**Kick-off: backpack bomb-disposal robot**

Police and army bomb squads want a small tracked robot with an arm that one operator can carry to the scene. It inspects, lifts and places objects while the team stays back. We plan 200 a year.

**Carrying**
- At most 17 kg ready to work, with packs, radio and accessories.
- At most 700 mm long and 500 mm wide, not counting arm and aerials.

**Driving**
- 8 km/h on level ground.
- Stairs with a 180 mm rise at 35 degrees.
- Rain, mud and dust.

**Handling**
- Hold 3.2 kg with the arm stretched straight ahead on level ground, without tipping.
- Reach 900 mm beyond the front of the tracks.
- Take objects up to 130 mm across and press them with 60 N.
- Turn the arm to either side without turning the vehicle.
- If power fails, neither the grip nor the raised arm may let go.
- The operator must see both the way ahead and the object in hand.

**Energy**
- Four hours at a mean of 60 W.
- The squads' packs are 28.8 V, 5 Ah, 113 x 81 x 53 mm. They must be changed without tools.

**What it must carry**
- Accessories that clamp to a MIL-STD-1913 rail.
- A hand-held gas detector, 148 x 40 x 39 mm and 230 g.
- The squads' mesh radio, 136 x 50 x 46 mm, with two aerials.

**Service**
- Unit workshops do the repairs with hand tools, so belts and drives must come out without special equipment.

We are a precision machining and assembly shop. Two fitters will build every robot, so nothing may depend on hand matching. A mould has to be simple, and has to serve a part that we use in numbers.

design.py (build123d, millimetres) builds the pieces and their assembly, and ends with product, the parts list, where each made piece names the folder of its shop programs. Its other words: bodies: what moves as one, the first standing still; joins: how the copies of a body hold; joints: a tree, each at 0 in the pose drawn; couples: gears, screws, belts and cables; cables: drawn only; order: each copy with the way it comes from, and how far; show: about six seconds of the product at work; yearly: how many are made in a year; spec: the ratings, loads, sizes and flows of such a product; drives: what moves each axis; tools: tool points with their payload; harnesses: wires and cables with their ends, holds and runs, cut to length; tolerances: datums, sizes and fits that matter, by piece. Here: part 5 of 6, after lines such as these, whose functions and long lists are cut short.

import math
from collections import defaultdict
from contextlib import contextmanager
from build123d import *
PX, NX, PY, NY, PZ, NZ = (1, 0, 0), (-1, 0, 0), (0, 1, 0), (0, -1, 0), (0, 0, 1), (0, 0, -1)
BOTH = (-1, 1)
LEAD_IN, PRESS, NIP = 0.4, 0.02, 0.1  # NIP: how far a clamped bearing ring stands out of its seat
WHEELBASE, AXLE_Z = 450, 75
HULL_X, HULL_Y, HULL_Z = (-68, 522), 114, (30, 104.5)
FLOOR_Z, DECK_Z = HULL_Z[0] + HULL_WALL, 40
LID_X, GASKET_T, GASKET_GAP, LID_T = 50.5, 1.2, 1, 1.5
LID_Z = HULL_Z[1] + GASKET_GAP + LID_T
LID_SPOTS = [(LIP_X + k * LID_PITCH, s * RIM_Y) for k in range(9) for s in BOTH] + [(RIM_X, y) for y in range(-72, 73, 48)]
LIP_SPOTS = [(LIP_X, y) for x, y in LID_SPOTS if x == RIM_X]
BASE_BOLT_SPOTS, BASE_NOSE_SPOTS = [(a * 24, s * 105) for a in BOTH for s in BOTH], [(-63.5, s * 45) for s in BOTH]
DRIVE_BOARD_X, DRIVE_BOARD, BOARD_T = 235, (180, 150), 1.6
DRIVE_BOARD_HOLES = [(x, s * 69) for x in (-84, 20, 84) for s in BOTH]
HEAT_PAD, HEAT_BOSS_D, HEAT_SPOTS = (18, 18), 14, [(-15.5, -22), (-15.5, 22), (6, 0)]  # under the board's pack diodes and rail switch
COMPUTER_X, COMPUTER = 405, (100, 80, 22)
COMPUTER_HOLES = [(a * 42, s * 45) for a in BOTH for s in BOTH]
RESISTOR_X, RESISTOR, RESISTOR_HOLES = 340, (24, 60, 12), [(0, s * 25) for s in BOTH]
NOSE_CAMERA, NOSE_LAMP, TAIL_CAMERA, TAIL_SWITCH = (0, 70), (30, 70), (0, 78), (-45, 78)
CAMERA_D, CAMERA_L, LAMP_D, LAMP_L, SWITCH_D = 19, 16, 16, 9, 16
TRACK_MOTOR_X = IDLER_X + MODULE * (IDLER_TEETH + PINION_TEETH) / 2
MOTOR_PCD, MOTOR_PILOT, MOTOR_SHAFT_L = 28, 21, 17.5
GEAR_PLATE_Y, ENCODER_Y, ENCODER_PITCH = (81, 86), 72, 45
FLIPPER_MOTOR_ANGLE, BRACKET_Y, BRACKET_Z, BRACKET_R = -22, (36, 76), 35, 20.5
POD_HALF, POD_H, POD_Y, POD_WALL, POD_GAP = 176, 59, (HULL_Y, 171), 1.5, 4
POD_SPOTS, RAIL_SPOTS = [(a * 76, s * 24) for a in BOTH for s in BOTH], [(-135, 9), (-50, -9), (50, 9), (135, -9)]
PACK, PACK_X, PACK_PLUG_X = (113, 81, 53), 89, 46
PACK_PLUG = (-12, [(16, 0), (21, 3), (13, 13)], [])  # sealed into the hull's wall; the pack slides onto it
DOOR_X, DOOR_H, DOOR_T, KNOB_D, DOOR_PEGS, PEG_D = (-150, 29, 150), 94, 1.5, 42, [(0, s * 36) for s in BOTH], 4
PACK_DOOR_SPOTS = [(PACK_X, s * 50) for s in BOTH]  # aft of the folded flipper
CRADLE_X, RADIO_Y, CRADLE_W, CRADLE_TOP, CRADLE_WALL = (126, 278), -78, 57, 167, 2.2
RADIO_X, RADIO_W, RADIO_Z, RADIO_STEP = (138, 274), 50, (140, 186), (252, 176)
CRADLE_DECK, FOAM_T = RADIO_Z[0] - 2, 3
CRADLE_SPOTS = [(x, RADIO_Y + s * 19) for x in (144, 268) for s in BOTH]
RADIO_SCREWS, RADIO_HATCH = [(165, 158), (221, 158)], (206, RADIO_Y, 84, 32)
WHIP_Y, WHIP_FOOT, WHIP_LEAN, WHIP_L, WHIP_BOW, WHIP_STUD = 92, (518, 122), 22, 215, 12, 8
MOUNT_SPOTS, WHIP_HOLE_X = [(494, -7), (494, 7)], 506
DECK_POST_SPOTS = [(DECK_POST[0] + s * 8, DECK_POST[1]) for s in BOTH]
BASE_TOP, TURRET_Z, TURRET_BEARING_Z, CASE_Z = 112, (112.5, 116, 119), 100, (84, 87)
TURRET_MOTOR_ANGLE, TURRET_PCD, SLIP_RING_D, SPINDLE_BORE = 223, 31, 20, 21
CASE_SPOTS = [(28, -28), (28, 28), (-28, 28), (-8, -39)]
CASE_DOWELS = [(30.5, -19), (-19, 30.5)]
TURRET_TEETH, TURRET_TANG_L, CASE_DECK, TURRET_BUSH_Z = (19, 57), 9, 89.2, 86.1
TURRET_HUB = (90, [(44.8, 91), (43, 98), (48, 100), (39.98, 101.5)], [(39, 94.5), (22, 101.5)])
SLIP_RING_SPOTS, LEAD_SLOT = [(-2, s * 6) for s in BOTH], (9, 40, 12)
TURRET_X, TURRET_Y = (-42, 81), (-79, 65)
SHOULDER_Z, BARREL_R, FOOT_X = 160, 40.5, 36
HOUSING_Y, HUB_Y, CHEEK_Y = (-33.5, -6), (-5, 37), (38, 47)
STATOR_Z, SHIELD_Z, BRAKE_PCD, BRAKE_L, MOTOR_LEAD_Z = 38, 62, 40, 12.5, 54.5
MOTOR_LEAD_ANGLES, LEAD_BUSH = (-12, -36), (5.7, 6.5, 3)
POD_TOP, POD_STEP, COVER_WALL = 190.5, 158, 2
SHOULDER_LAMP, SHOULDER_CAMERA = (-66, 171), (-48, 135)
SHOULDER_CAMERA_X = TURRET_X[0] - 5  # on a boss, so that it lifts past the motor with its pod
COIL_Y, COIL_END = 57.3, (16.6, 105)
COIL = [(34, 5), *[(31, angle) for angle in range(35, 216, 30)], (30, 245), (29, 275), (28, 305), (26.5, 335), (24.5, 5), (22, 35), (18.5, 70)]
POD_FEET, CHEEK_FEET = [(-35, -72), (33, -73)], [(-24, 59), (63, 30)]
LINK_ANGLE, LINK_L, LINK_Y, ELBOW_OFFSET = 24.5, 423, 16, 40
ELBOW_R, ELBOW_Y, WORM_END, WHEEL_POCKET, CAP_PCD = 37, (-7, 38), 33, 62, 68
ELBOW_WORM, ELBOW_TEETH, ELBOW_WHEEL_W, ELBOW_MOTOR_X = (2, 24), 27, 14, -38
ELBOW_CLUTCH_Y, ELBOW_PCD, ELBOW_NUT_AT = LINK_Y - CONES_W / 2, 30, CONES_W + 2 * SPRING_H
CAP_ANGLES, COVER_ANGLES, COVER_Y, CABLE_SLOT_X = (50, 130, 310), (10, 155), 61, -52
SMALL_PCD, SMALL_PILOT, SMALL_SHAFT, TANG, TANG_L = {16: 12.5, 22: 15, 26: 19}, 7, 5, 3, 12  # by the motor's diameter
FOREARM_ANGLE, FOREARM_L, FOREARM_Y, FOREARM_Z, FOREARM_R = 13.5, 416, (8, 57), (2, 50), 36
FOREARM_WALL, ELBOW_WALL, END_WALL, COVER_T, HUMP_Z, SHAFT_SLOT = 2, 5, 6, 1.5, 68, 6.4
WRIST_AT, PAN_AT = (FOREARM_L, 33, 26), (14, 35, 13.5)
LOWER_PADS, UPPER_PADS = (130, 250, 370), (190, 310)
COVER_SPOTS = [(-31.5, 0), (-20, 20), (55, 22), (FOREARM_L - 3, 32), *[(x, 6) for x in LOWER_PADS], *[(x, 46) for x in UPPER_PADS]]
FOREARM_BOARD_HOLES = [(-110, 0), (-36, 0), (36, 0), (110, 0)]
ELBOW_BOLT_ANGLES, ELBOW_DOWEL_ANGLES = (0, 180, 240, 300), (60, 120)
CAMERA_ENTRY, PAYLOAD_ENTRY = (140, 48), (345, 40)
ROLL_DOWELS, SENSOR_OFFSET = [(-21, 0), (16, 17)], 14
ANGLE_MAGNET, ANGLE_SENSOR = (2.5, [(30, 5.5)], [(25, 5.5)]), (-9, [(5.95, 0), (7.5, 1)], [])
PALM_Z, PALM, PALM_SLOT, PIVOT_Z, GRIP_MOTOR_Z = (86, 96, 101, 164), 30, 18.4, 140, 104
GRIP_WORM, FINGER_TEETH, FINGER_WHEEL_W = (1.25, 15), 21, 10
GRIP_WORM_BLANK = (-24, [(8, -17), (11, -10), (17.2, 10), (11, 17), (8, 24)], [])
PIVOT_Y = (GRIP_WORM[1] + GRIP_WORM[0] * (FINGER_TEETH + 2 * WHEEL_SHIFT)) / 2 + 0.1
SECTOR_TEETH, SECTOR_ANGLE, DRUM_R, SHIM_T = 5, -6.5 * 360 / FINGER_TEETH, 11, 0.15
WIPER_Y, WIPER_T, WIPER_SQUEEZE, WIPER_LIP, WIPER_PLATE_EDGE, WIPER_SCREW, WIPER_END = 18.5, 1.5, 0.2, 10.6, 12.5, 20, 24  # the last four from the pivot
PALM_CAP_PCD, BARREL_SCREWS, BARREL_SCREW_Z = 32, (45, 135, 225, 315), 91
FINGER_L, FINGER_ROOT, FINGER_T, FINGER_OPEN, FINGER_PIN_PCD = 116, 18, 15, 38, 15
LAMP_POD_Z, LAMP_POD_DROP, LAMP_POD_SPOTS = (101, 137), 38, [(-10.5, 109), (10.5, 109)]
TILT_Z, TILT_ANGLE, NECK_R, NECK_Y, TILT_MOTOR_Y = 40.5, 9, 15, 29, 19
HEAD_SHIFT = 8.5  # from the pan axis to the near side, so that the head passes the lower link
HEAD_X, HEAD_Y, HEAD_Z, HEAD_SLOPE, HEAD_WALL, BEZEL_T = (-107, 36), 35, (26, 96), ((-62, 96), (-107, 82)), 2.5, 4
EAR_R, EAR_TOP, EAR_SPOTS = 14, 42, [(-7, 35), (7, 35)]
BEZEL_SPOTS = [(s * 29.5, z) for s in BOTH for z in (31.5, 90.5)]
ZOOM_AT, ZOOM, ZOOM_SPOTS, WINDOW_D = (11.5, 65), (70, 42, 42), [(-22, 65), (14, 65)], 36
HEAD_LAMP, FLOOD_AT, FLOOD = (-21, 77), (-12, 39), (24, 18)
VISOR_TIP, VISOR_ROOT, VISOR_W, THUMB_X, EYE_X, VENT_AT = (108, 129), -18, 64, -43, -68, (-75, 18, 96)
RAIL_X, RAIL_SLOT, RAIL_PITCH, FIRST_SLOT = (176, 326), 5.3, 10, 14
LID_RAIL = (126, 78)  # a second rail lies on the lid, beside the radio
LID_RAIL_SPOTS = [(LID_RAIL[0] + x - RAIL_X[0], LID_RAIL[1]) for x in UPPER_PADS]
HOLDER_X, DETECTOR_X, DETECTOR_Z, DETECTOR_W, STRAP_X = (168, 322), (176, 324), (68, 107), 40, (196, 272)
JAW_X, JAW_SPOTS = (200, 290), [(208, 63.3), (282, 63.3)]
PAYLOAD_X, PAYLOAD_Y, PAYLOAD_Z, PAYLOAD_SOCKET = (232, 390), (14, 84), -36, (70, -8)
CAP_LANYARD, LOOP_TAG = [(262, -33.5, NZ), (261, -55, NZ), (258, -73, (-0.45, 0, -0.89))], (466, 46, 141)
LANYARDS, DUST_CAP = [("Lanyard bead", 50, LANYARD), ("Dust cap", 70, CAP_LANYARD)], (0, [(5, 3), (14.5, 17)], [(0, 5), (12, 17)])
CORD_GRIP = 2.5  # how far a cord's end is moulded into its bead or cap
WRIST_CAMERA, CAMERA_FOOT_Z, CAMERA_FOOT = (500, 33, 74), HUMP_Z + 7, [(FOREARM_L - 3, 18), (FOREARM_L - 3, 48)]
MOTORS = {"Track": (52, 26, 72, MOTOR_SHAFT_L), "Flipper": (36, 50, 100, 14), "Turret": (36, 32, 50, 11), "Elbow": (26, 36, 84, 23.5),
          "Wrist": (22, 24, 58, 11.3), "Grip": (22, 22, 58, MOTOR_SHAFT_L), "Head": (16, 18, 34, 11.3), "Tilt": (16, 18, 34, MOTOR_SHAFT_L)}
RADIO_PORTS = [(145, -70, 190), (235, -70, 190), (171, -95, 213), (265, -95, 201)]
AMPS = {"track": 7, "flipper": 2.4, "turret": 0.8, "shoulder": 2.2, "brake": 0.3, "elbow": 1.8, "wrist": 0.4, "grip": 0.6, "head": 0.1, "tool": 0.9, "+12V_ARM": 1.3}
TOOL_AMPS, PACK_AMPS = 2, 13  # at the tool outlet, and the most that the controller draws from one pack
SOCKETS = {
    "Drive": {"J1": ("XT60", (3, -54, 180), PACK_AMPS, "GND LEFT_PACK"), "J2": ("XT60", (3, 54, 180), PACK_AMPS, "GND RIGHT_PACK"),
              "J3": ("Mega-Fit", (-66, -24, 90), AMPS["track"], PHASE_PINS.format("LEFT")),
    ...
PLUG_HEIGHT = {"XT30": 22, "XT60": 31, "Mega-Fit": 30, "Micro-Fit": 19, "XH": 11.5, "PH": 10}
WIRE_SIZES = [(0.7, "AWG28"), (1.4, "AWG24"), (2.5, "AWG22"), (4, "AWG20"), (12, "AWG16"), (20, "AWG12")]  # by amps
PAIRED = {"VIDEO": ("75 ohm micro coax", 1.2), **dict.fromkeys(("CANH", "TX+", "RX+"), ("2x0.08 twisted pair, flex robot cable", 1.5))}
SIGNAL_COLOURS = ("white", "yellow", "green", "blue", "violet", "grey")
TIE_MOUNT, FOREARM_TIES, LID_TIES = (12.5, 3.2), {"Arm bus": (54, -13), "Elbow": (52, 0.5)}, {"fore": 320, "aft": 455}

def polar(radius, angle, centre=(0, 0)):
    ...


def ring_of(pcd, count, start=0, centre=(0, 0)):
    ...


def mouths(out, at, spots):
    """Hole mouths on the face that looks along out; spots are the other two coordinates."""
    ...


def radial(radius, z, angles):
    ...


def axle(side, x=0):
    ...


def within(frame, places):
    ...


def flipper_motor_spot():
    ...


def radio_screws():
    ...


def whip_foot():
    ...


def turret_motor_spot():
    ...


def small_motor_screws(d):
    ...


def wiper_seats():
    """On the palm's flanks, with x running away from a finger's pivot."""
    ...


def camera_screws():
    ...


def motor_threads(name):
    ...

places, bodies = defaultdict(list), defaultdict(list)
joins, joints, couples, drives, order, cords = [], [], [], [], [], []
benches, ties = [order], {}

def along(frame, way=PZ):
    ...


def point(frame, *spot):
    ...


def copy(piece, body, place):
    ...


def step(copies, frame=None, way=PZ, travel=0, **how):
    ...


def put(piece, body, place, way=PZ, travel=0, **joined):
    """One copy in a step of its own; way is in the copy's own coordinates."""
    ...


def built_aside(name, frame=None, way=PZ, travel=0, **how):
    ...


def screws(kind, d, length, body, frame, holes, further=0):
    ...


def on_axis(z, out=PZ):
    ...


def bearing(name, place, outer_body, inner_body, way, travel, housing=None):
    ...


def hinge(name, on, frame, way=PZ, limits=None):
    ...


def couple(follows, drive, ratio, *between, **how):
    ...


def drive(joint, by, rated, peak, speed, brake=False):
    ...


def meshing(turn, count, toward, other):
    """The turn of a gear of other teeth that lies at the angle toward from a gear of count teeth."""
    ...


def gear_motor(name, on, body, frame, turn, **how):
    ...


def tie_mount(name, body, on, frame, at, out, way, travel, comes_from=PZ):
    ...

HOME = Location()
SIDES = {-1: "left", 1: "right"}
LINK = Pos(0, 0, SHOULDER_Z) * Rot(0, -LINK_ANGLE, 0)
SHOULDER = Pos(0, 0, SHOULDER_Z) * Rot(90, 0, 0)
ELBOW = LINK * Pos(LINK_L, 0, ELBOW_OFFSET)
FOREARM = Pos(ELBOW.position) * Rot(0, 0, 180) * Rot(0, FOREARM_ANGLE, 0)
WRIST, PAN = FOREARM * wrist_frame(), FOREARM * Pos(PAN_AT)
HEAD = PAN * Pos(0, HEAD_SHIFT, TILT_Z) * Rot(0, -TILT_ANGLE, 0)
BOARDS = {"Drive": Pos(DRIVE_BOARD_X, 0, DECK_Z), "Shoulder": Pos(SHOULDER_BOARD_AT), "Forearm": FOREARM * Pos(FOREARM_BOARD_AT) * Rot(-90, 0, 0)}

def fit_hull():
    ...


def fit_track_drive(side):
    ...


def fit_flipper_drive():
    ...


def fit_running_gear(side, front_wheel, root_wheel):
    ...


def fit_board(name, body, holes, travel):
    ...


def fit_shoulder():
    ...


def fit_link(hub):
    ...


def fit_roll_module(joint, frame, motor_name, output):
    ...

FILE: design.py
def fit_gripper():
    pitch, worm_axis = 360 / FINGER_TEETH, WRIST * Pos(0, 0, PIVOT_Z)
    turn = 90 - (FINGER_OPEN + 90 - pitch / 4) * FINGER_TEETH
    hinge("grip worm", "wrist", worm_axis)
    wheels = []
    with built_aside("gripper", WRIST, PZ, 55):
        palm = put("Gripper palm", "wrist", WRIST)
        motor = gear_motor("Grip", "wrist", "grip worm", WRIST * Pos(0, 0, GRIP_MOTOR_Z), turn, travel=40)
        screws("Cap", 2.5, 8, "wrist", WRIST, mouths(PZ, GRIP_MOTOR_Z + 4, small_motor_screws(22)))
        bearing("708", worm_axis * Pos(0, 0, GRIP_WORM_BLANK[0]), "wrist", "grip worm", PZ, 52)
        worm = put("Grip worm", "grip worm", worm_axis * Rot(0, 0, turn), PZ, 52)
        bearing("708", WRIST * Pos(0, 0, PALM_Z[3] - 7), "wrist", "grip worm", PZ, 10)
        put("Palm cap", "wrist", WRIST * Pos(0, 0, PALM_Z[3]), PZ, 5)
        screws("Button", 3, 8, "wrist", WRIST, mouths(PZ, PALM_Z[3] + 3.5, ring_of(PALM_CAP_PCD, 4, 45)))
        for name, roll in (("gripper", 0), ("second finger", 180)):
            pivot = WRIST * Rot(0, 0, roll) * Location(Plane((0, PIVOT_Y, PIVOT_Z), x_dir=PZ, z_dir=NX))
            frame = pivot * Rot(0, 0, FINGER_OPEN)
            hinge(name, "wrist", pivot, PZ, (-FINGER_OPEN, 2))
            with built_aside(f"finger {roll}", pivot, PY, 30):
                finger = put("Finger", name, frame)
                wheels.append(copy("Finger wheel", name, frame * Rot(0, 0, SECTOR_ANGLE) * Rot(180 - roll, 0, 0) * Rot(0, 0, -pitch / 4)))
                step(wheels[-1:], frame, NX, 30)
                for x, y in ring_of(FINGER_PIN_PCD, 2, SECTOR_ANGLE):
                    put("Dowel 3x18", name, frame * Pos(x, y, -FINGER_ROOT / 2), PZ, 20, press=finger)
                put("Finger pad", name, frame * Pos(0, 0, -FINGER_T / 2), NY, 8, glue=finger)
                for place in within(frame, on_axis(FINGER_ROOT / 2) + on_axis(-FINGER_ROOT / 2, NZ)):
                    put("Finger shim", name, place, PZ, 3)
            put("Dowel 6x30", "wrist", pivot * Pos(0, 0, -PALM / 2), NZ, 32, press=palm)
        for place in within(WRIST, wiper_seats()):
            put("Finger wiper", "wrist", place, PZ, 4)
            put("Wiper plate", "wrist", place * Pos(0, 0, WIPER_T - WIPER_SQUEEZE), PZ, 4)
            screws("Button", 3, 6, "wrist", place, mouths(PZ, WIPER_T - WIPER_SQUEEZE + COVER_T, [(WIPER_SCREW, 0)]))
        pod = put("Gripper lamp pod", "wrist", WRIST, NX, 10)
        put("Spot lamp", "wrist", WRIST * Pos(-PALM / 2 - 12, 0, LAMP_POD_Z[1]), PZ, 12, glue=pod)
        screws("Button", 3, 8, "wrist", WRIST, mouths(NX, -PALM / 2 - 3, LAMP_POD_SPOTS))
    screws("Button", 3, 8, "wrist", WRIST, radial(21, BARREL_SCREW_Z, BARREL_SCREWS))
    couple("grip worm", "gripper", -FINGER_TEETH, worm, wheels[0])
    couple("second finger", "grip worm", -1 / FINGER_TEETH, wheels[1], worm)
    drive("gripper", motor, 8, 12, 20, brake=True)


def fit_head():
    across, ear = PAN * Pos(0, HEAD_SHIFT, TILT_Z) * Rot(90, 0, 0), HEAD * Rot(0, 0, 180)
    hinge("tilt", "pan", across, PZ, (-45 - TILT_ANGLE, 90 - TILT_ANGLE))
    joints[-1]["after"] = {"pan": -90}  # above 65 degrees the head's tail must hang beside the forearm
    gear_motor("Tilt", "pan", "tilt", across * Pos(0, 0, TILT_MOTOR_Y), TILT_ANGLE, travel=70)
    screws("Countersunk", 2, 8, "pan", across, mouths(PZ, TILT_MOTOR_Y + 4, small_motor_screws(16)))
    bearing("6802", across * Pos(0, 0, NECK_Y - 5), "pan", "tilt", PZ, 14)
    inner = bearing("6802", across * Pos(0, 0, -NECK_Y), "pan", "tilt", NZ, 8)
    shell = put("Head shell", "tilt", HEAD, PY, 70, glue=inner)
    tie_mount("Head", "tilt", shell, HEAD, (4, HEAD_WALL - HEAD_Y, 58), PY, PZ, 45, PY)
    put("Head ear", "tilt", ear, PY, 15)
    screws("Tapping", 2.9, 9.5, "tilt", ear, mouths(PY, HEAD_Y, EAR_SPOTS))
    screws("Set", 3, 12, "tilt", ear, mouths(PX, 12 + TANG / 2, [(HEAD_Y - 2.7, 0)]))
    put("Zoom camera", "tilt", HEAD, PX, 75)
    screws("Button", 3, 6, "tilt", HEAD, mouths(PY, HEAD_Y, ZOOM_SPOTS))
    face = HEAD_X[1] + BEZEL_T
    with built_aside("bezel", HEAD, PX, 12):
        bezel = put("Head bezel", "tilt", HEAD)
        for piece, spot in (("Head window", ZOOM_AT), ("Spot lamp", HEAD_LAMP), ("Flood lamp", FLOOD_AT)):
            put(piece, "tilt", HEAD * mouths(PX, face, [spot])[0], PZ, 12, glue=bezel)
    screws("Tapping", 2.9, 13, "tilt", HEAD, mouths(PX, face, BEZEL_SPOTS))
    put("Insert M6", "tilt", HEAD * Pos(THUMB_X, 0, HEAD_Z[1]), PZ, 14, press=shell)
    put("Head vent", "tilt", HEAD * Pos(VENT_AT), PZ, 10, glue=shell)
    put("Visor", "tilt", HEAD, PZ, 10)
    put("Thumb screw", "tilt", HEAD * Pos(THUMB_X, 0, HEAD_Z[1] + 3), PZ, 15)


def fit_forearm():
    put("Forearm", "elbow", FOREARM, PY, 8)
    screws("Cap", 4, 12, "elbow", FOREARM, mouths(PY, FOREARM_Y[0] + ELBOW_WALL, [polar(ELBOW_PCD / 2, a) for a in ELBOW_BOLT_ANGLES]))
    for name, (x, z) in FOREARM_TIES.items():
        tie_mount(name, "elbow", "Forearm-1", FOREARM, (x, FOREARM_Y[0] + ELBOW_WALL, z), PY, PX, 50)
    fit_board("Forearm", "elbow", FOREARM_BOARD_HOLES, 50)
    put("Cable grommet", "elbow", FOREARM * Pos(*CAMERA_ENTRY, FOREARM_Z[1]), PZ, 6)
    put("Cable grommet", "elbow", FOREARM * mouths(NZ, FOREARM_Z[0], [PAYLOAD_ENTRY])[0], PZ, 6)
    drive("wrist", fit_roll_module("wrist", WRIST, "Wrist", "Gripper barrel"), 4, 6, 75, brake=True)
    fit_gripper()
    drive("pan", fit_roll_module("pan", PAN, "Head", "Neck"), 1.2, 1.8, 60)
    fit_head()
    drive("tilt", ["Tilt motor-1", "Tilt motor shaft-1"], 0.6, 0.9, 60)
    with built_aside("wrist camera", FOREARM, PZ, 20):
        mount = put("Wrist camera mount", "elbow", FOREARM)
        put("Camera floor", "elbow", FOREARM, NZ, 14)
        screws("Tapping", 2.9, 13, "elbow", FOREARM, camera_screws())
    screws("Button", 3, 12, "elbow", FOREARM, mouths(PZ, CAMERA_FOOT_Z, CAMERA_FOOT))
    put("Camera", "elbow", FOREARM * mouths(PX, WRIST_CAMERA[0], [WRIST_CAMERA[1:]])[0], PZ, 18, glue=mount)


def fit_arm_covers():
    put("Forearm cover", "elbow", FOREARM * Pos(0, FOREARM_Y[1] + COVER_T, 0) * Rot(90, 0, 0), NZ, 20)
    screws("Button", 3, 5, "elbow", FOREARM, mouths(PY, FOREARM_Y[1] + COVER_T, COVER_SPOTS))
    put("Elbow cover", "shoulder", ELBOW, PY, 25)
    screws("Button", 3, 10, "shoulder", ELBOW, mouths(PY, 43, [polar(CAP_PCD / 2, a) for a in COVER_ANGLES]))
    with built_aside("shoulder pod", HOME, PZ, 77):
        pod = put("Shoulder pod", "turret", HOME)
        put("Spot lamp", "turret", mouths(NX, TURRET_X[0], [SHOULDER_LAMP])[0], PZ, 12, glue=pod)
        put("Camera", "turret", mouths(NX, SHOULDER_CAMERA_X, [SHOULDER_CAMERA])[0], PZ, 20, glue=pod)
    put("Cheek cover", "turret", HOME, PY, 70)
    screws("Tapping", 2.9, 9.5, "turret", HOME, mouths(NZ, TURRET_Z[1], POD_FEET + CHEEK_FEET))


def fit_turret():
    face = Pos(*turret_motor_spot(), CASE_Z[0])
    hinge("turret motor", "chassis", face)
    with built_aside("arm base", HOME, NZ, 35):
        base = put("Arm base", "chassis", HOME)
        put("Pinion bush", "chassis", Pos(*turret_motor_spot(), TURRET_BEARING_Z + NIP), NZ, 8, press=base)
    put("Turret O-ring", "chassis", Pos(0, 0, BASE_TOP - 1), NZ, 32, press=base)
    bearing("turret", Pos(0, 0, TURRET_BEARING_Z), "chassis", "turret", NZ, 30)
    with built_aside("turret gear", HOME, NZ, 22):
        hub = put("Turret hub", "turret", HOME)
        ring = put("Tolerance ring", "turret", HOME, NZ, 10, press=hub)
        gear = put("Turret gear", "turret", HOME, NZ, 10, press=ring)
    screws("Cap", 4, 16, "turret", HOME, mouths(NZ, TURRET_HUB[2][0][1], ring_of(TURRET_PCD, 6, 30)))
    with built_aside("turret drive", HOME, NZ, 20):
        case = put("Turret gear case", "chassis", HOME)
        put("Turret bush", "chassis", Pos(*turret_motor_spot(), TURRET_BUSH_Z), NZ, 8, press=case)
        for spot in CASE_DOWELS:
            put("Dowel 3x8", "chassis", Pos(*spot, TURRET_BEARING_Z - 5), PZ, 8, press=case)
        turn = meshing(0, TURRET_TEETH[1], TURRET_MOTOR_ANGLE, TURRET_TEETH[0])
        motor = gear_motor("Turret", "chassis", "turret motor", face, turn)
        screws("Countersunk", 3, 10, "chassis", face, mouths(PZ, CASE_DECK - CASE_Z[0], ring_of(MOTOR_PCD, 4, 45)))
        pinion = put("Turret pinion", "turret motor", Pos(*turret_motor_spot()) * Rot(0, 0, turn), PZ, 16)
    screws("Cap", 4, 16, "chassis", HOME, mouths(NZ, CASE_Z[0] + 7, CASE_SPOTS))
    screws("Countersunk", 2, 8, "chassis", HOME, mouths(NZ, CASE_Z[0], SLIP_RING_SPOTS))
    couple("turret motor", "turret", -TURRET_TEETH[1] / TURRET_TEETH[0], pinion, gear)
    drive("turret", motor, 14, 20, 30, brake=True)


def fit_lid():
    step([copy("Lid gasket", "chassis", Pos(0, 0, HULL_Z[1]))], HOME, PZ, 6)
    step([copy("Lid spacer", "chassis", place) for place in mouths(PZ, HULL_Z[1], LID_SPOTS + LIP_SPOTS)], HOME, PZ, 4)
    with built_aside("lid", path=[(0, 0, 5), (480, 0, 0)]):
        put("Lid", "chassis", Pos(0, 0, LID_Z - LID_T))
        cradle = put("Radio cradle", "chassis", HOME, PZ, 10, glue="Lid-1")  # bedded in adhesive sealant, as the whip mounts are
        put("Deck post", "chassis", HOME, PZ, 10, glue="Lid-1")
        put("Accessory rail", "chassis", Pos(*LID_RAIL, LID_Z), PZ, 10, glue="Lid-1")
        screws("Button", 3, 8, "chassis", HOME, mouths(PZ, LID_Z + 3, LID_RAIL_SPOTS))
        step([copy("Nut M3", "chassis", place) for place in mouths(NZ, LID_Z - LID_T, LID_RAIL_SPOTS)], HOME, NZ, 8)
        screws("Tapping", 2.9, 9.5, "chassis", HOME, mouths(NZ, LID_Z - LID_T, CRADLE_SPOTS + DECK_POST_SPOTS))
        put("Radio gasket", "chassis", Pos(*RADIO_HATCH[:2], CRADLE_DECK), PZ, 32, glue=cradle)
        put("Radio", "chassis", HOME, PZ, 30)
        screws("Button", 4, 10, "chassis", HOME, radio_screws())
        for side in BOTH:
            corner = Pos(0, side * WHIP_Y, 0)
            for hold, x in LID_TIES.items():
                tie_mount(f"{SIDES[side]} {hold}", "chassis", "Lid-1", corner, (x, 0, LID_Z - LID_T), NZ, PX, 5)
            with built_aside(f"{SIDES[side]} whip", HOME, PZ, 10):
                put("Whip mount", "chassis", corner, glue="Lid-1")
                put("Whip antenna", "chassis", corner * whip_foot(), PZ, 12)
                put("Thin nut M8", "chassis", corner * whip_foot() * Pos(0, 0, -7) * Rot(0, 0, 90), NZ, 16)
            screws("Tapping", 2.9, 9.5, "chassis", corner, mouths(NZ, LID_Z - LID_T, MOUNT_SPOTS))
    screws("Button", 3, 6, "chassis", HOME, mouths(PZ, LID_Z, LID_SPOTS))
    # The front row lies under the turret's overhang: it is driven with the turret half a turn round.
    step([copy("Button screw M3x6", "chassis", place) for place in mouths(PZ, LID_Z, LIP_SPOTS)], path=[(0, 0, 6.5), (35, 0, 0)])


def fit_accessories():
    middle = FOREARM * Pos(0, WRIST_AT[1], 0)
    put("Accessory rail", "elbow", middle * Pos(RAIL_X[0], 0, FOREARM_Z[1]), PZ, 10)
    screws("Button", 3, 10, "elbow", middle, mouths(PZ, FOREARM_Z[1] + 3, [(x, 0) for x in UPPER_PADS]))
    with built_aside("detector", path=[along(middle, (0, -3.2, 0)), along(middle, (0, 0, 15))]):
        put("Detector holder", "elbow", middle)
        put("Gas detector", "elbow", middle, PX, 150)
        screws("Button", 4, 10, "elbow", middle, mouths(NX, HOLDER_X[0] + 4, [(0, sum(DETECTOR_Z) / 2)]))
    put("Rail jaw", "elbow", middle, PY, 12)
    screws("Tapping", 2.9, 13, "elbow", middle, mouths(PY, 17, JAW_SPOTS))
    with built_aside("payload pod", FOREARM, NZ, 30):
        pod = put("Payload pod", "elbow", FOREARM)
        relay = copy("Payload relay", "elbow", FOREARM * Pos(310, 38, PAYLOAD_Z + COVER_WALL))
        step([relay], path=[along(FOREARM, (0, 0, 8)), along(FOREARM, (0, -3, 0)), along(FOREARM, (0, 0, 60))])
        joins.append([relay, pod, "glue"])
        socket = FOREARM * mouths(NX, PAYLOAD_X[0], [PAYLOAD_SOCKET])[0]
        put("Payload socket", "elbow", socket, PZ, 14, glue=pod)
    screws("Button", 3, 10, "elbow", FOREARM, mouths(NZ, FOREARM_Z[0] - 3, [(x, WRIST_AT[1]) for x in LOWER_PADS[1:]]), 40)
    put("Payload plug", "elbow", socket, PZ, 14)
    for piece, y, cord in LANYARDS:
        root, bend, end = (FOREARM * Location(Plane((x, y, z), z_dir=way)) for x, z, way in cord)
        body = piece.lower()
        put(piece, body, end * Pos(Z=-CORD_GRIP), PZ, 5)
        joints.append({"name": body, "type": "ball", "on": "elbow", "moves": body, "at": point(end, 0, 0, 0), "axis": along(end, PZ), "slack": True})
        cords.append([[on, point(at, 0, 0, 0), along(at, PZ)] for on, at in (("elbow", root), ("elbow", bend), (body, end))])
    put("Cable tag", "elbow", FOREARM * Location(Plane(LOOP_TAG, x_dir=(3, 0, 2), z_dir=(2, 0.7, -3))), PX, 5)
    for k, side in enumerate(BOTH, 1):
        frame = axle(side, WHEELBASE / 2)
        put("Pack pad", "chassis", frame * Pos(POD_SPOTS[-1][0], 0, POD_Y[0] + 3), PZ, 60, glue=f"Side pod-{k}")
        put("Battery pack", "chassis", frame * Pos(PACK_X, 0, POD_Y[0] + 3 + GASKET_GAP), PZ, 60)
        put("Pack door", "chassis", frame * Pos(0, 0, POD_Y[1]), PZ, 45)
        step([copy("Door screw", "chassis", place) for place in within(frame, mouths(PZ, POD_Y[1] + DOOR_T, PACK_DOOR_SPOTS))], frame, PZ, 12)
        put("Pod door", "chassis", frame * Pos(0, 0, POD_Y[1]), PZ, 45)
        put("Door knob", "chassis", frame * Pos(0, 0, POD_Y[1] + DOOR_T), PZ, 14)


def fit_robot():
    fit_hull()
    wheels = {side: fit_track_drive(side) for side in BOTH}
    fit_flipper_drive()
    for x, y in HEAT_SPOTS:
        put("Heat pad", "chassis", Pos(DRIVE_BOARD_X + x, y, DECK_Z - GASKET_GAP), PZ, 70, glue="Hull-1")
    fit_board("Drive", "chassis", DRIVE_BOARD_HOLES, 70)
    computer = Pos(COMPUTER_X, 0, DECK_Z)
    put("Computer", "chassis", computer, PZ, 70)
    screws("Button", 3, 6, "chassis", computer, mouths(PZ, 2, COMPUTER_HOLES))
    for side in BOTH:
        fit_running_gear(side, *wheels[side])
    with built_aside("arm", HOME, PZ, 80):
        fit_link(fit_shoulder())
        fit_forearm()
        fit_arm_covers()
        fit_turret()
    screws("Countersunk", 6, 16, "chassis", HOME, mouths(PZ, BASE_TOP, BASE_BOLT_SPOTS))
    screws("Countersunk", 3, 12, "chassis", HOME, mouths(PZ, BASE_TOP, BASE_NOSE_SPOTS))
    fit_lid()
    fit_accessories()


harnesses = []


def socket(board, ref, **more):
    family, (x, y, _), _, _ = SOCKETS[board][ref]
    return {"board": f"{board} board-1", "ref": ref, **more}, point(BOARDS[board], x, y, PLUG_HEIGHT[family])


def above(board, ref, height=9):
    return point(Pos(socket(board, ref)[1]), along(BOARDS[board], (0, 0, height)))


def lead(on, frame, at, out, by="lead", row=None, **more):
    return {"on": on, "by": by, "at": point(frame, at), "out": along(frame, out), **({"row": along(frame, row)} if row else {}), **more}, point(frame, at)


def held(on, frame, at, way, by="glue"):
    return {**({"by": by, "on": on} if on else {}), "at": point(frame, at), "along": along(frame, way)}, point(frame, at)


def tied(name):
    mount, place = ties[name]
    at = point(place, 0, 0, TIE_MOUNT[1] + 1.6)
    return {"tie": mount, "at": at, "along": along(place, PX)}, at


def via(frame, *spots):
    return [point(frame, spot) for spot in spots]


def cable(kind, d, rows):
    """Wires between the same two ends, as the cores of one cable."""
    start, end = (pin.split(".")[0] for pin in rows[0][1:3])
    return {"kind": kind, "d": d, "from": start, "to": end, "cores": [[net, a.split(".")[1], b.split(".")[1], size.split()[-1], amps] for net, a, b, size, amps in rows]}


def harness(name, after, stops, runs, wires=(), cables=(), cover=None, bare=0):
    """stops are the ends and holds with their places. A run is cut to the length of its way, plus any slack that is given as a number.
    The last bare runs have no cover."""
    laid, singles, cables, rows = [], [], list(cables), iter(wires)
    for row in rows:
        if pair := PAIRED.get(row[0].split("_")[-1]):
            cables.append(cable(*pair, [row, next(rows)]))
        else:
            singles.append(row)
    for run in runs:
        laid.append([run[0]])
        way, slack = [stops[run[0]][1]], 0
        for item in run[1:]:
            if isinstance(item, str):
                length = sum(map(math.dist, way, way[1:] + [stops[item][1]]))
                laid[-1] += [round(length + slack + 1), *way[1:], item]
                way, slack = [stops[item][1]], 0
            elif isinstance(item, tuple):
                way.append(item)
            else:
                slack = item
    harnesses.append({"name": name, "after": after, "ends": {k: v for k, (v, _) in stops.items() if "along" not in v},
                      "holds": {k: v for k, (v, _) in stops.items() if "along" in v},
                      "runs": [{"via": run, "cover": cover} if cover and k < len(laid) - bare else run for k, run in enumerate(laid)], "wires": singles, "cables": cables})


def wires(board, ref, end, first=1, last=None, start="board", size=None):
    """The wires from a socket's pins first to last, to an end's pins from 1 on. A GND carries the current of the pin before it."""
    _, _, amps, nets = SOCKETS[board][ref]
    rows, current = [], amps
    for pin, net in enumerate(nets.split(), 1):
        kind = net.split("_")[-1]
        colour = {"GND": "black", "M1": "brown", "M2": "blue", "M3": "yellow", **dict.fromkeys(("LAMP", "BRAKE", "DUMP"), "grey"),
                  **dict.fromkeys(("+12V", "ARM", "ARMED"), "orange"), **dict.fromkeys(("VM", "VBAT", "VSW", "PACK"), "red")}.get(kind)
        if kind != "GND":
            current = min(amps / (nets.split().count(net) if kind == "VM" else 1), AMPS.get(net, amps)) if colour else 0.05
        gauge = size or next(name for most, name in WIRE_SIZES if current <= most)
        rows.append([net, f"{start}.{pin}", f"{end}.{pin - first + 1}", f"{gauge} PTFE {colour or SIGNAL_COLOURS[pin % len(SIGNAL_COLOURS)]}", round(current, 2)])
    return rows[first - 1:last]


def pigtail(name, after, board, ref, unit, way, threaded=False, **holds):
    """One unit's leads, straight to their socket; leads that are threaded through metal get a sleeve, and their housing afterwards."""
    plug = socket(board, ref, keyed=f"sleeve marked {name}", fitted_in_place=threaded)
    harness(name, after, {"unit": unit, "board": plug, **holds}, [["unit", *way, above(board, ref), "board"]], wires(board, ref, "unit"),
            cover="shrink" if threaded else None)


def wire_chassis():
    board, z = "Drive board-1", AXLE_Z
    for k, side in enumerate(BOTH, 1):
        name, motor = SIDES[side].title(), f"Track motor-{k}"
        pigtail(f"{name} phases", board, "Drive", f"J{2 + k}", lead(motor, HOME, (TRACK_MOTOR_X + 25.8, side * 22, z), PX, row=PY), [(136, side * 23, 80), (158, side * 24, 87)])
        pigtail(f"{name} sensors", board, "Drive", f"J{4 + k}", lead(motor, HOME, (TRACK_MOTOR_X + 25.8, side * 36, z), PX, row=PY), [(135, side * 42, 76), (160, side * 48, 72)])
        pack = lead(f"Pack plug-{k}", axle(side, WHEELBASE / 2), (PACK_PLUG_X, 0, HULL_Y + PACK_PLUG[0]), NZ, row=PX)
        pigtail(f"{name} pack", board, "Drive", f"J{k}", pack, [(270, side * 88, 77), (260, side * 72, 89), (246, side * 59, 91)])
        way = [-14, (176, RADIO_Y + side * 8, 116), (181, RADIO_Y + side * 8, 103), (198, RADIO_Y + side * 10, 98), (250, side * 70 - 24, 100), "fore",
               (390, side * WHIP_Y, 97), "aft", (492, side * WHIP_Y, 100.7), (505, side * WHIP_Y, 103.5), (513.5, side * WHIP_Y, 108)]
        harness(f"{name} aerial", f"@{SIDES[side]} whip",
                {"radio": lead("Radio-1", HOME, (176, RADIO_Y + side * 8, RADIO_Z[0]), NZ, "SMA", fitted_in_place=True),
                 "whip": lead(f"Whip antenna-{k}", Pos(0, side * WHIP_Y) * whip_foot(), (0, 0, -WHIP_STUD), NZ),
                 **{hold: tied(f"{SIDES[side]} {hold}") for hold in LID_TIES}},
                [["radio", *way, "whip"]], cables=[{"kind": "coax", "d": 1.8, "from": "radio", "to": "whip"}])
    x, low = flipper_motor_spot()
    pigtail("Flipper motor", board, "Drive", "J7", lead("Flipper motor-1", HOME, (x + 12.4, BRACKET_Y[0] + 4 - MOTORS["Flipper"][2], low - 12.4), (0.7, 0, -0.7), row=PY),
            [(64, -56, 38), (95, -44, 37), "tie", (138, -40, 46), (144, -38, 61)], tie=tied("Flipper motor"))
    pigtail("Flipper angle", board, "Drive", "J9", lead("Encoder reader-1", HOME, (17.5, 3 - ENCODER_Y, z), PX, row=PZ),
            [(38, -71, 68), (54, -71, 46), (90, -64, 37), "tie", (138, -59, 46), (145, -56, 60)], tie=tied("Flipper angle"))
    x, y = turret_motor_spot()
    pigtail("Turret motor", "@arm", "Drive", "J8", lead("Turret motor-1", HOME, (x + 17.5, y, 38), PX, row=PY), [(50, -21, 37), "tie", (138, -18, 46), (144, -17, 61)],
            tie=tied("Turret motor"))
    pigtail("Turret feed", "@arm", "Drive", "J10", lead("Turret slip ring-1", HOME, (SLIP_RING_D / 2, -1, 86), PX, row=PY, pitch=0.9), [(50, -1, 85), (112, 0, 84), (143, 6, 79)])
    pigtail("Turret angle", "@arm", "Drive", "J17", lead("Turret slip ring-1", HOME, (9, 4.6, 83.6), PX, row=PY, pitch=0.9), [(50, 5, 84), (112, 5, 90), (143, 22, 72)])
    harness("Nose", board, {"camera": lead("Camera-1", HOME, (HULL_X[0] + CAMERA_L, *NOSE_CAMERA), PX), "lamp": lead("Spot lamp-1", HOME, (HULL_X[0] + LAMP_L, *NOSE_LAMP), PX),
                            "fork": held("Hull-1", HOME, (-5, 24, FLOOR_Z + 1.5), PX), "tie": tied("Nose"), "board": socket("Drive", "J11")},
            [["camera", (-40, 6, 65), (-26, 20, 40), "fork", (70, 27, 35), "tie", (138, 35, 46), (145, 38, 60), above("Drive", "J11"), "board"],
             ["lamp", (-44, 29, 64), (-28, 26, 40), "fork"]], wires("Drive", "J11", "camera", 1, 3) + wires("Drive", "J11", "lamp", 4))
    pigtail("Tail camera", "Computer-1", "Drive", "J12", lead("Camera-2", HOME, (HULL_X[1] - CAMERA_L, *TAIL_CAMERA), NX),
            [(490, 10, 74), (462, 62, 45), "tie", (350, 66, 44), (325, 55, 62)], tie=tied("Tail camera"))
    pigtail("Switch", "Computer-1", "Drive", "J15", lead("Power switch-1", HOME, (HULL_X[1] - 22, *TAIL_SWITCH), NX, "solder", PY, pitch=5),
            [(484, -50, 73), (455, -68, 44), "tie", (350, -66, 44), (325, -57, 63)], tie=tied("Switch"))
    pigtail("Brake resistor", board, "Drive", "J16", lead("Brake resistor-1", HOME, (RESISTOR_X, -4, FLOOR_Z + RESISTOR[2]), PZ, row=PY), [(339, -5, 66), (328, -7, 78)])
    face = COMPUTER_X - COMPUTER[0] / 2
    pigtail("Computer", "Computer-1", "Drive", "J13", lead("Computer-1", HOME, (face, 20, 52), NX, "JST PH 10", PY), [(340, 20, 54), (325, 20, 64)])
    pairs = [[net, f"computer.{pin}", f"radio.{pin + 2}", f"AWG28 PTFE {colour}", 0.05]
             for pin, (net, colour) in enumerate(zip(("TX+", "TX-", "RX+", "RX-"), SIGNAL_COLOURS), 1)]
    harness("Radio", "Computer-1", {"radio": lead("Radio-1", HOME, (232, RADIO_Y, RADIO_Z[0]), NZ, "JST PH 6", PY), "board": socket("Drive", "J14"),
                                    "computer": lead("Computer-1", HOME, (face, -20, 52), NX, "JST GH 4", PY), "fork": held(None, HOME, (295, -28, 72), NX)},
            [["computer", (338, -20, 56), (318, -23, 70), "fork", (265, 5, 76), (240, -20, 78), (244, -60, 82), (233, RADIO_Y, 100), "radio"],
             ["board", above("Drive", "J14"), (308, -31, 69), "fork"]], wires("Drive", "J14", "radio") + pairs)
    a, b = RADIO_PORTS[:2]
    arch = [((a[0] + b[0]) / 2 + (b[0] - a[0]) / 2 * u, a[1], a[2] + 43 * v) for u, v in (polar(1, angle) for angle in range(150, 0, -30))]
    harness("Radio link", "Radio-1", {"a": lead("Radio-1", HOME, a, PZ), "b": lead("Radio-1", HOME, b, PZ)}, [["a", *arch, "b"]],
            cables=[{"kind": "black USB cable", "d": 5, "from": "a", "to": "b", "amps": 0.5}])
    (x0, y, z0), (x1, _, z1) = RADIO_PORTS[2:]
    harness("Radio jumper", "Radio-1", {"a": lead("Radio-1", HOME, (x0 + 4, y, z0 - 5), PX), "b": lead("Radio-1", HOME, (x1 - 4, y, z1 - 5), NX)},
            [["a", ((x0 + x1) / 2, y, z0 - 8), "b"]], cables=[{"kind": "black USB cable", "d": 3, "from": "a", "to": "b", "amps": 0.5}])

def wire_shoulder():
    def on_motor(on, r, angle, z, by="lead"):
        return lead(on, SHOULDER, (*polar(r, angle), z), (*polar(1, angle), 0), by, (*polar(1, angle + 90), 0), pitch=1.1)

    board = "Shoulder board-1"
    pigtail("Shoulder feed", board, "Shoulder", "J1", lead("Turret slip rotor-1", HOME, (6, 0, 116.3), PX, row=PY, pitch=0.9),
            [(36, 0, 116.3), (46, 0, 120), (50, -4, 128), (52, -13, 133), (56, -23, 146), (63, -28, 152)], True)
    pigtail("Shoulder phases", board, "Shoulder", "J3", on_motor("Shoulder stator-1", 23.4, MOTOR_LEAD_ANGLES[0], MOTOR_LEAD_Z), [(33, -54, 152.5), (42, -53, 149)], True)
    harness("Shoulder sensors", board, {"halls": on_motor("Shoulder stator-1", 23.4, MOTOR_LEAD_ANGLES[1], MOTOR_LEAD_Z), "brake": on_motor("Shoulder brake-1", 23, -25, 69, "solder"),
                                        "board": socket("Shoulder", "J4", fitted_in_place=True), "fork": held(None, HOME, (44, -67, 146), PX)},
            [["halls", (27, -55, 141), (35, -62, 143), "fork", (53, -70, 146), above("Shoulder", "J4", 6), "board"], ["brake", (32, -69, 146), "fork"]],
            wires("Shoulder", "J4", "halls", 1, 5) + wires("Shoulder", "J4", "brake", 6), cover="braid")
    # The pod's leads are taped under its roof, clear of the motor, and end in a loop by which they are plugged in before it is lowered.
    service = [(19, -68, 178), (26, -69, 164), (29, -73, 153), (44, -73, 153), (54, -60, 153), (60, -46, 154), (72, -44, 153), (76, -55, 150), (73, -65, 146)]
    harness("Shoulder camera", board, {"camera": lead("Camera-4", HOME, (SHOULDER_CAMERA_X + CAMERA_L, SHOULDER_CAMERA[0] - 5, 133), PX, row=PZ), "board": socket("Shoulder", "J6"),
                                       "lamp": lead("Spot lamp-4", HOME, (TURRET_X[0] + LAMP_L, *SHOULDER_LAMP), PX, row=PY),
                                       "fork": held("Shoulder pod-1", HOME, (-8, -68, POD_TOP - COVER_WALL - 1.2), PX, "tape")},
            [["camera", (-25, -58, 135), (-27, -64, 146), (-28, -72, 160), (-26, -73, 175), (-19, -70, 184), "fork", (8, -68, 185), *service, above("Shoulder", "J6", 6), "board"],
             ["lamp", 6, (-27, -65, 173), (-28, -60, 180), (-21, -65, 185), "fork"]], wires("Shoulder", "J6", "camera", 1, 3) + wires("Shoulder", "J6", "lamp", 4))
    pigtail("Shoulder angle", board, "Shoulder", "J5", lead("Encoder reader-2", HOME, (15.2, CHEEK_Y[1] + 3, SHOULDER_Z - 8.8), (0.87, 0, -0.5), row=(0.5, 0, 0.87)),
            [(24, 49, 144), "cheek", (32, 51, 125), (44, 55, 121), (54, 52, 121), (56, 38, 126), (55, 10, 130), (56, -7, 133), (58, -12, 140)],
            cheek=held("Shoulder cheek-1", HOME, (28, CHEEK_Y[1] + 0.9, 134), (0.3, 0, -0.95)))
    across = lambda offset: via(ELBOW, (-57, 31.5, offset - ELBOW_OFFSET), (-51, 38, offset / 2 - ELBOW_OFFSET), (-45, 47, offset - 35))
    # Through the elbow the wires lie loose along 90 mm of its axis; they are tied with the joint half open, and twist 90 degrees each way.
    through = lambda offset: via(ELBOW, (-9, 56, offset - 7), (-1, 52, offset - 1), (0, 30, offset), (0, -10, offset), (0, -36, offset))
    on_coil = lambda radius, angle, y=COIL_Y: point(SHOULDER, *polar(radius, angle), -y)
    drum = {"tie": "Cable drum-1", "at": on_coil(*COIL_END), "along": along(SHOULDER, (*polar(1, COIL_END[1] + 90), 0))}, on_coil(*COIL_END)
    harness("Arm bus", "Forearm board-1", {"board": socket("Shoulder", "J2", keyed="sleeve marked Arm bus"), "forearm": socket("Forearm", "J1", fitted_in_place=True),
                                           "duct": tied("Duct"), "drum": drum, "cap": tied("Elbow cap"), "wall": tied("Arm bus")},
            [["board", above("Shoulder", "J2", 7), (62, -44, 152), (49, -28, 142), (45, -8, 132), (46, 14, 128), "duct", (48, 48, 127), (46, 56, 138),
              *[on_coil(*spot) for spot in COIL], "drum", -4, on_coil(15.5, 135), on_coil(12, 165), on_coil(6, 185, 56.6), on_coil(0.5, 190, 53),
              *via(LINK, (0, 34, 0), (8, 25, 0), (50, 24, 0), (250, 28, 0), (300, 31, -2)), *across(-2), "cap"],
             ["cap", *through(-2), *via(FOREARM, (0, 46, -8), (1, 45, -19), (6, 34, -25), (18, 22, -22), (36, 19, -15)), "wall",
              *via(FOREARM, (66, 19, -9), (82, 26, 12), (102, 42, 24)), above("Forearm", "J1", 6), "forearm"]],
            wires("Shoulder", "J2", "forearm"), cover="braid", bare=1)
    tail = ELBOW_MOTOR_X - MOTORS["Elbow"][2]
    harness("Elbow", "Forearm board-1", {"motor": lead("Elbow motor-1", ELBOW, (tail, LINK_Y + 3, 3 - ELBOW_OFFSET), NX, row=PZ), "board": socket("Forearm", "J2", fitted_in_place=True),
                                         "angle": lead("Encoder reader-3", ELBOW, (-17.5, 47, 0), NX, "solder", PZ, pitch=1.5), "fork": held(None, ELBOW, (-17, 54, -9), (0.8, 0, 0.6)),
                                         "wall": tied("Elbow")},
            [["motor", *via(ELBOW, (tail - 9, 23, -36), (tail - 3, 30, -35), (-80, 30.3, -35.5)), *across(4), "fork", *through(2),
              *via(FOREARM, (-6, 46, 0), (-15, 44, -8), (-13, 31, -15), (4, 22, -13), (30, 20, -3)), "wall",
              *via(FOREARM, (64, 20, 3), (74, 24, 14), (95, 38, 38), (116, 42, 38)), above("Forearm", "J2"), "board"], ["angle", *via(ELBOW, (-25, 48, -3), (-27, 51, -11)), "fork"]],
            wires("Forearm", "J2", "motor", 1, 2) + wires("Forearm", "J2", "angle", 3))


def wire_forearm():
    for name, on, ref, at, out, way in (("Pan motor", "Head motor-1", "J3", (44.7, 35, -22), PX, [(58, 36, -14), (80, 42, 12), (126, 42, 15)]),
                                        ("Head feed", "Capsule slip ring-2", "J4", (14, 35, -4.5), NZ, [(17, 40, -15), (34, 49, -15), (60, 50, -6), (84, 50, 16), (150, 44, 17)]),
                                        ("Wrist motor", "Wrist motor-1", "J6", (352, 33, 43), NX, [(334, 36, 38), (320, 38, 36)]),
                                        ("Gripper feed", "Capsule slip ring-1", "J7", (398, 33, 26), NX, [(350, 40, 26), (302, 42, 20)])):
        pigtail(name, on, "Forearm", ref, lead(on, FOREARM, at, out, row=PY, pitch=0.9), via(FOREARM, *way))
    inner = ANGLE_SENSOR[0]
    for name, on, ref, at, out, way in (("Wrist angle", "Angle sensor-1", "J10", (FOREARM_L + inner, WRIST_AT[1] + SENSOR_OFFSET, WRIST_AT[2]), NX, [(360, 49, 30), (308, 46, 35)]),
                                        ("Pan angle", "Angle sensor-2", "J9", (PAN_AT[0], PAN_AT[1] + SENSOR_OFFSET, PAN_AT[2] + inner), NZ,
                                         [(20, 52, -6), (56, 54, -2), (72, 52, 14), (100, 52, 36), (148, 42, 38)])):
        pigtail(name, on, "Forearm", ref, lead(on, FOREARM, at, out, row=PY, pitch=0.9), via(FOREARM, *way))
    fine = dict(start="ring", size="AWG30")
    coil = lambda radius: via(WRIST, *[(*polar(radius, 75 * k - 90), 33 + k) for k in range(6)])  # slack to solder by
    harness("Gripper", "@wrist", {"ring": lead("Capsule slip rotor-1", WRIST, (0, 0, 14.5), PZ, pitch=0.7), "motor": lead("Grip motor-1", WRIST, (4, 0, GRIP_MOTOR_Z - MOTORS["Grip"][2]), NZ, "solder", PY, pitch=2),
                                    "lamp": lead("Spot lamp-2", WRIST, (-27, 0, LAMP_POD_Z[1] - LAMP_L), NZ, "solder", PY, pitch=3), "fork": held(None, WRIST, (0, 0, 27), PZ)},
            [["ring", "fork", *coil(9), "motor"], ["fork", *coil(13)[:5], *via(WRIST, (-15, 0, 58), (-16.5, 0, 80), (-17, 0, 102), (-25, 0, 116)), "lamp"]],
            wires("Forearm", "J7", "motor", 1, 6, **fine) + wires("Forearm", "J7", "lamp", 7, **fine))
    back = HEAD_X[1] + BEZEL_T - LAMP_L
    harness("Head", "@pan", {"ring": lead("Capsule slip rotor-2", PAN, (0, 0, 14.5), PZ, pitch=0.55),
                               "motor": lead("Tilt motor-1", PAN, (4, HEAD_SHIFT + 15, TILT_Z + 3), PY, "solder", PZ, pitch=1.2, after="Tilt motor-1"),
                               "camera": lead("Zoom camera-1", HEAD, (-12, ZOOM_AT[0] - ZOOM[1] / 2, 70), NY, "JST SH 5", PX, fitted_in_place=True),
                               "spot": lead("Spot lamp-3", HEAD, (back, *HEAD_LAMP), NX, "solder", PY, pitch=3),
                               "flood": lead("Flood lamp-1", HEAD, (back, *FLOOD_AT), NX, "solder", PY, pitch=3), "fork": tied("Head")},
            [["ring", *via(PAN, (1, 0, 26), (3, 5, 31.3), (7, 14, 34), (8, 23, 35), (8, 28.5, 39), (5, 28.5, 43)), "motor"],
             ["ring", *via(PAN, (-1, 1, 26), (-1, 6, 30.9), (-1, 23.5, 31.3), (-1, 29.5, 38)),
              *via(HEAD, (0, 30, 0), (0, 36, 8), (0, 35, 26), (0, 28, 36), (3, -8, 38), (4, -22, 48)), "fork", *via(HEAD, (2, -27, 69), (-8, -24, 74)), "camera"],
             ["fork", *via(HEAD, (0, -27, 72), (-12, -24, 84), (0, -20, 87), (14, -21, 78)), "spot"],
             ["fork", *via(HEAD, (5, -24, 68), (6, -17, 62), (0, -15, 48), (14, -12, 40)), "flood"]],
            sum((wires("Forearm", "J4", *pins, **fine) for pins in (("motor", 1, 5), ("camera", 6, 10), ("spot", 11), ("flood", 11))), []))
    top, edge = FOREARM_Z[1] + 1.7, FOREARM_Y[1] - 3
    loop = ["foot", *via(FOREARM, (415, 34, 92), (419, 37, 122), (448, 42, 146), LOOP_TAG, (468, 49, 117), (460, 52, 97), (447, 54, 78)), "side",
            *via(FOREARM, (414, 61, 52), (382, 62, 44), (332, 61, 50))]
    harness("Wrist camera", "Camera-3", {"camera": lead("Camera-3", FOREARM, (WRIST_CAMERA[0] - CAMERA_L, 33, 78), NX), "board": socket("Forearm", "J5", fitted_in_place=True),
                                         "foot": held("Wrist camera mount-1", FOREARM, (437, 33, CAMERA_FOOT_Z - 0.8), (-0.95, 0, 0.3), "tape"),
                                         "side": held("Wrist camera mount-1", FOREARM, (433, 53.8, 67), (-0.8, 0.1, -0.6), "tape"),
                                         "fore": held("Forearm-1", FOREARM, (302, edge, top), NX, "tape"), "aft": held("Forearm-1", FOREARM, (192, edge, top), NX, "tape")},
            [["camera", *loop, "fore", "aft", *via(FOREARM, (168, 52, 60), (150, 49, 65), (*CAMERA_ENTRY, 55), (*CAMERA_ENTRY, 44), (152, 46, 33), (168, 40, 35)), "board"]],
            cables=[cable("3x0.08 screened cable", 3, wires("Forearm", "J5", "camera"))])
    harness("Payload", "Forearm board-1", {"relay": lead("Payload relay-1", FOREARM, (338, 38, -27), PX, row=PY), "board": socket("Forearm", "J8", fitted_in_place=True)},
            [["relay", *via(FOREARM, (351, 43, -26), (352, 62, -22), (334, 66, -14), (334, 46, -11), (*PAYLOAD_ENTRY, -2), (343, 40, 11), (326, 39, 15)), above("Forearm", "J8"), "board"]],
            wires("Forearm", "J8", "relay", size="AWG24"))
    outputs = list(enumerate(zip(("OUT1", "RETURN1", "OUT2", "RETURN2"), ("brown", "white", "blue", "black")), 1))
    harness("Payload outlet", "Payload socket-1", {"relay": lead("Payload relay-1", FOREARM, (282, 46, -25), NX, row=PY),
                                                   "socket": lead("Payload socket-1", FOREARM, (PAYLOAD_X[0] + 9, *PAYLOAD_SOCKET), PX, "solder", PY, pitch=2.5)},
            [["relay", *via(FOREARM, (268, 51, -21), (255, 67, -10)), "socket"]], [[net, f"relay.{k}", f"socket.{k}", f"AWG24 PTFE {colour}", TOOL_AMPS] for k, (net, colour) in outputs])
    tip = point(FOREARM, 226, 92, -124)
    harness("Payload lead", "Payload plug-1", {"plug": lead("Payload socket-1", FOREARM, (PAYLOAD_X[0] - 44, *PAYLOAD_SOCKET), NX, "M12 4", drawn="Payload plug-1"),
                                               "tool": ({"by": "open", "at": tip, "out": along(FOREARM, NY), "body": "elbow"}, tip)},
            [["plug", *via(FOREARM, (172, 70, -18), (178, 70, -42), (212, 70, -72), (218, 70, -105), (222, 77, -121)), "tool"]],
            cables=[{"kind": "4x0.25 cable", "d": 4, "from": "plug", "to": "tool", "cores": [[net, str(k), str(k), colour, TOOL_AMPS] for k, (net, colour) in outputs]}])


def wire_robot():
    wire_chassis()
    wire_shoulder()
    wire_forearm()


def made(stock, *names):
    return {name: {"folder": name.lower().replace(" ", "_"), "material": stock[0], "finish": stock[1]} for name in names}


def bought(name, material, finish, grams, tapped=None, **more):
    return {"bought": name, "material": material, "finish": finish, "grams": grams, **({"threads": tapped} if tapped else {}), **more}


def copies(name, shape):
    return [place * shape for place in places[name]]


fit_robot()
wire_robot()

ANODISED, HARD_ALLOY, SHEET = [(f"aluminium {grade}", "black anodised") for grade in ("6061-T6", "7075-T6", "5052-H32")]
STEEL, BRONZE = ("alloy steel 42CrMo4", "blackened steel"), ("phosphor bronze", "bronze")
SINTERED, ACETAL, LAMINATE = ("PA12", "black plastic"), ("acetal (POM)", "black plastic"), ("FR4", "green plastic")
RUBBER = ("rubber NR", "black rubber")
SCREW_STANDARDS = {"Cap": "ISO4762", "Button": "ISO7380", "Countersunk": "ISO10642", "Set": "ISO4026", "Tapping": "TAPPING"}

pieces = {
    **made(ANODISED, "Hull", "Gear plate", "Flipper bracket", "Arm base", "Turret gear case", "Motor housing", "End shield", "Link tube", "Elbow cap",
           "Worm cap", "Motor flange", "Forearm", "Roll case", "Pod door", "Pack door", "Tube sleeve", "Palm cap",
           "Neck", "Head ear", "Head bezel", "Accessory rail", "Rear hub"),
    **made(HARD_ALLOY, "Front hub", "Rear axle", "Flipper plate", "Turret", "Reducer housing", "Shoulder cheek", "Shoulder hub", "Elbow housing",
           "Gripper barrel", "Gripper palm", "Finger", "Roll gear", "Roll retainer", "Track gear", "Turret hub", "Elbow axle"),
    **made(SHEET, "Lid", "Forearm cover", "Wiper plate"),
    **made(STEEL, "Pinion", "Idler gear", "Flipper gear", "Flipper pinion", "Flipper shaft", "Turret gear", "Tip cam", "Roll pinion", "Clutch hub", "Clutch plate",
           "Clutch cone", "Rotor shaft", "Elbow worm", "Grip worm", "Turret pinion"),
    **made(BRONZE, "Elbow wheel", "Finger wheel"),
    **made(("alloy steel 42CrMo4", "zinc steel"), "Tip axle"),
    **made(ACETAL, "Tip wheel", "Track rail"),
    **made(SINTERED, "Whip mount", "Deck post", "Camera floor", "Shoulder pod", "Cheek cover", "Elbow cover", "Gripper lamp pod", "Head shell", "Visor", "Detector holder",
           "Rail jaw", "Slot plug", "Payload pod", "Wrist camera mount", "Cable drum", "Radio cradle"),
    **made(("foam", "black rubber"), "Radio gasket", "Lid gasket"),
    **made(("aluminium 6061-T6", "#3a3a3e paint"), "Door knob"),
    **made(("PA6", "black plastic"), "Wheel half", "Root wheel half", "Flipper guide"),
    **made(("PA6-GF30", "black plastic"), "Side pod"),
    **made(RUBBER, "Main track", "Flipper track", "Finger pad", "Pack pad"),
    **made(("rubber NBR", "black rubber"), "Finger wiper", "Turret sleeve", "Capsule sleeve"),
    **made(("stainless steel 304", "stainless steel"), "Groove cover"),
    **made(("phenolic laminate", "brown plastic"), "Clutch lining"),
    **made(LAMINATE, "Drive board", "Shoulder board", "Forearm board"),
    "Track motor": bought("brushless planetary gear motor 52 mm, 28 V 170 W, 6 to 1, 1140 rpm, 1.4 N m, Hall sensors, spring brake", "steel", "grey steel", 520, motor_threads("Track")),
    "Track motor shaft": bought("brushless planetary gear motor 52 mm, 28 V 170 W, 6 to 1, 1140 rpm, 1.4 N m, Hall sensors, spring brake", "steel", "bright steel", 12),
    "Flipper motor": bought("planetary gear motor 36 mm, 28 V 60 W, 200 to 1, 32 rpm, 12 N m, encoder, backstop brake", "steel", "grey steel", 380, motor_threads("Flipper")),
    "Flipper motor shaft": bought("planetary gear motor 36 mm, 28 V 60 W, 200 to 1, 32 rpm, 12 N m, encoder, backstop brake", "steel", "bright steel", 12),
    "Turret motor": bought("planetary gear motor 36 mm, flat motor 28 V 20 W, 270 to 1, 15 rpm, 5 N m, 7.5 N m peak, encoder, spring brake", "steel", "grey steel", 225, motor_threads("Turret")),
    "Turret motor shaft": bought("planetary gear motor 36 mm, flat motor 28 V 20 W, 270 to 1, 15 rpm, 5 N m, 7.5 N m peak, encoder, spring brake", "steel", "bright steel", 12),
    "Elbow motor": bought("planetary gear motor 26 mm, 28 V 60 W, 50 to 1, 140 rpm, 3.3 N m, 8 mm shaft, backstop brake", "steel", "grey steel", 225, motor_threads("Elbow")),
    "Elbow motor shaft": bought("planetary gear motor 26 mm, 28 V 60 W, 50 to 1, 140 rpm, 3.3 N m, 8 mm shaft, backstop brake", "steel", "bright steel", 13),
    "Wrist motor": bought("planetary gear motor 22 mm, 28 V 10 W, 186 to 1, 28 rpm, 2 N m, 6 mm shaft, encoder, backstop brake for 2 N m", "steel", "grey steel", 105, motor_threads("Wrist")),
    "Wrist motor shaft": bought("planetary gear motor 22 mm, 28 V 10 W, 186 to 1, 28 rpm, 2 N m, 6 mm shaft, encoder, backstop brake for 2 N m", "steel", "bright steel", 4),
    "Grip motor": bought("planetary gear motor 22 mm, 28 V 20 W, 62 to 1, 75 rpm, 1.6 N m, encoder, backstop brake for 1.6 N m", "steel", "grey steel", 100, motor_threads("Grip")),
    "Grip motor shaft": bought("planetary gear motor 22 mm, 28 V 20 W, 62 to 1, 75 rpm, 1.6 N m, encoder, backstop brake for 1.6 N m", "steel", "bright steel", 4),
    "Head motor": bought("planetary gear motor 16 mm, 28 V 2.5 W, 300 to 1, 23 rpm, 0.6 N m, slip clutch, encoder", "steel", "grey steel", 34, motor_threads("Head")),
    "Head motor shaft": bought("planetary gear motor 16 mm, 28 V 2.5 W, 300 to 1, 23 rpm, 0.6 N m, slip clutch, encoder", "steel", "bright steel", 4),
    "Tilt motor": bought("planetary gear motor 16 mm, 28 V 2.5 W, 300 to 1, 23 rpm, 0.6 N m, slip clutch, absolute sensor on the output", "steel", "grey steel", 36, motor_threads("Tilt")),
    "Tilt motor shaft": bought("planetary gear motor 16 mm, 28 V 2.5 W, 300 to 1, 23 rpm, 0.6 N m, slip clutch, absolute sensor on the output", "steel", "bright steel", 4),
    "Circular spline": bought("strain wave reducer, high-torque cup component set 20, 160 to 1, 64 N m mean at most, 120 N m peak", "cast iron", "grey steel", 130),
    "Flexspline": bought("strain wave reducer, high-torque cup component set 20, 160 to 1, 64 N m mean at most, 120 N m peak", "alloy steel", "bright steel", 56),
    "Wave generator": bought("strain wave reducer, high-torque cup component set 20, 160 to 1, 64 N m mean at most, 120 N m peak", "bearing steel", "bright steel", 84),
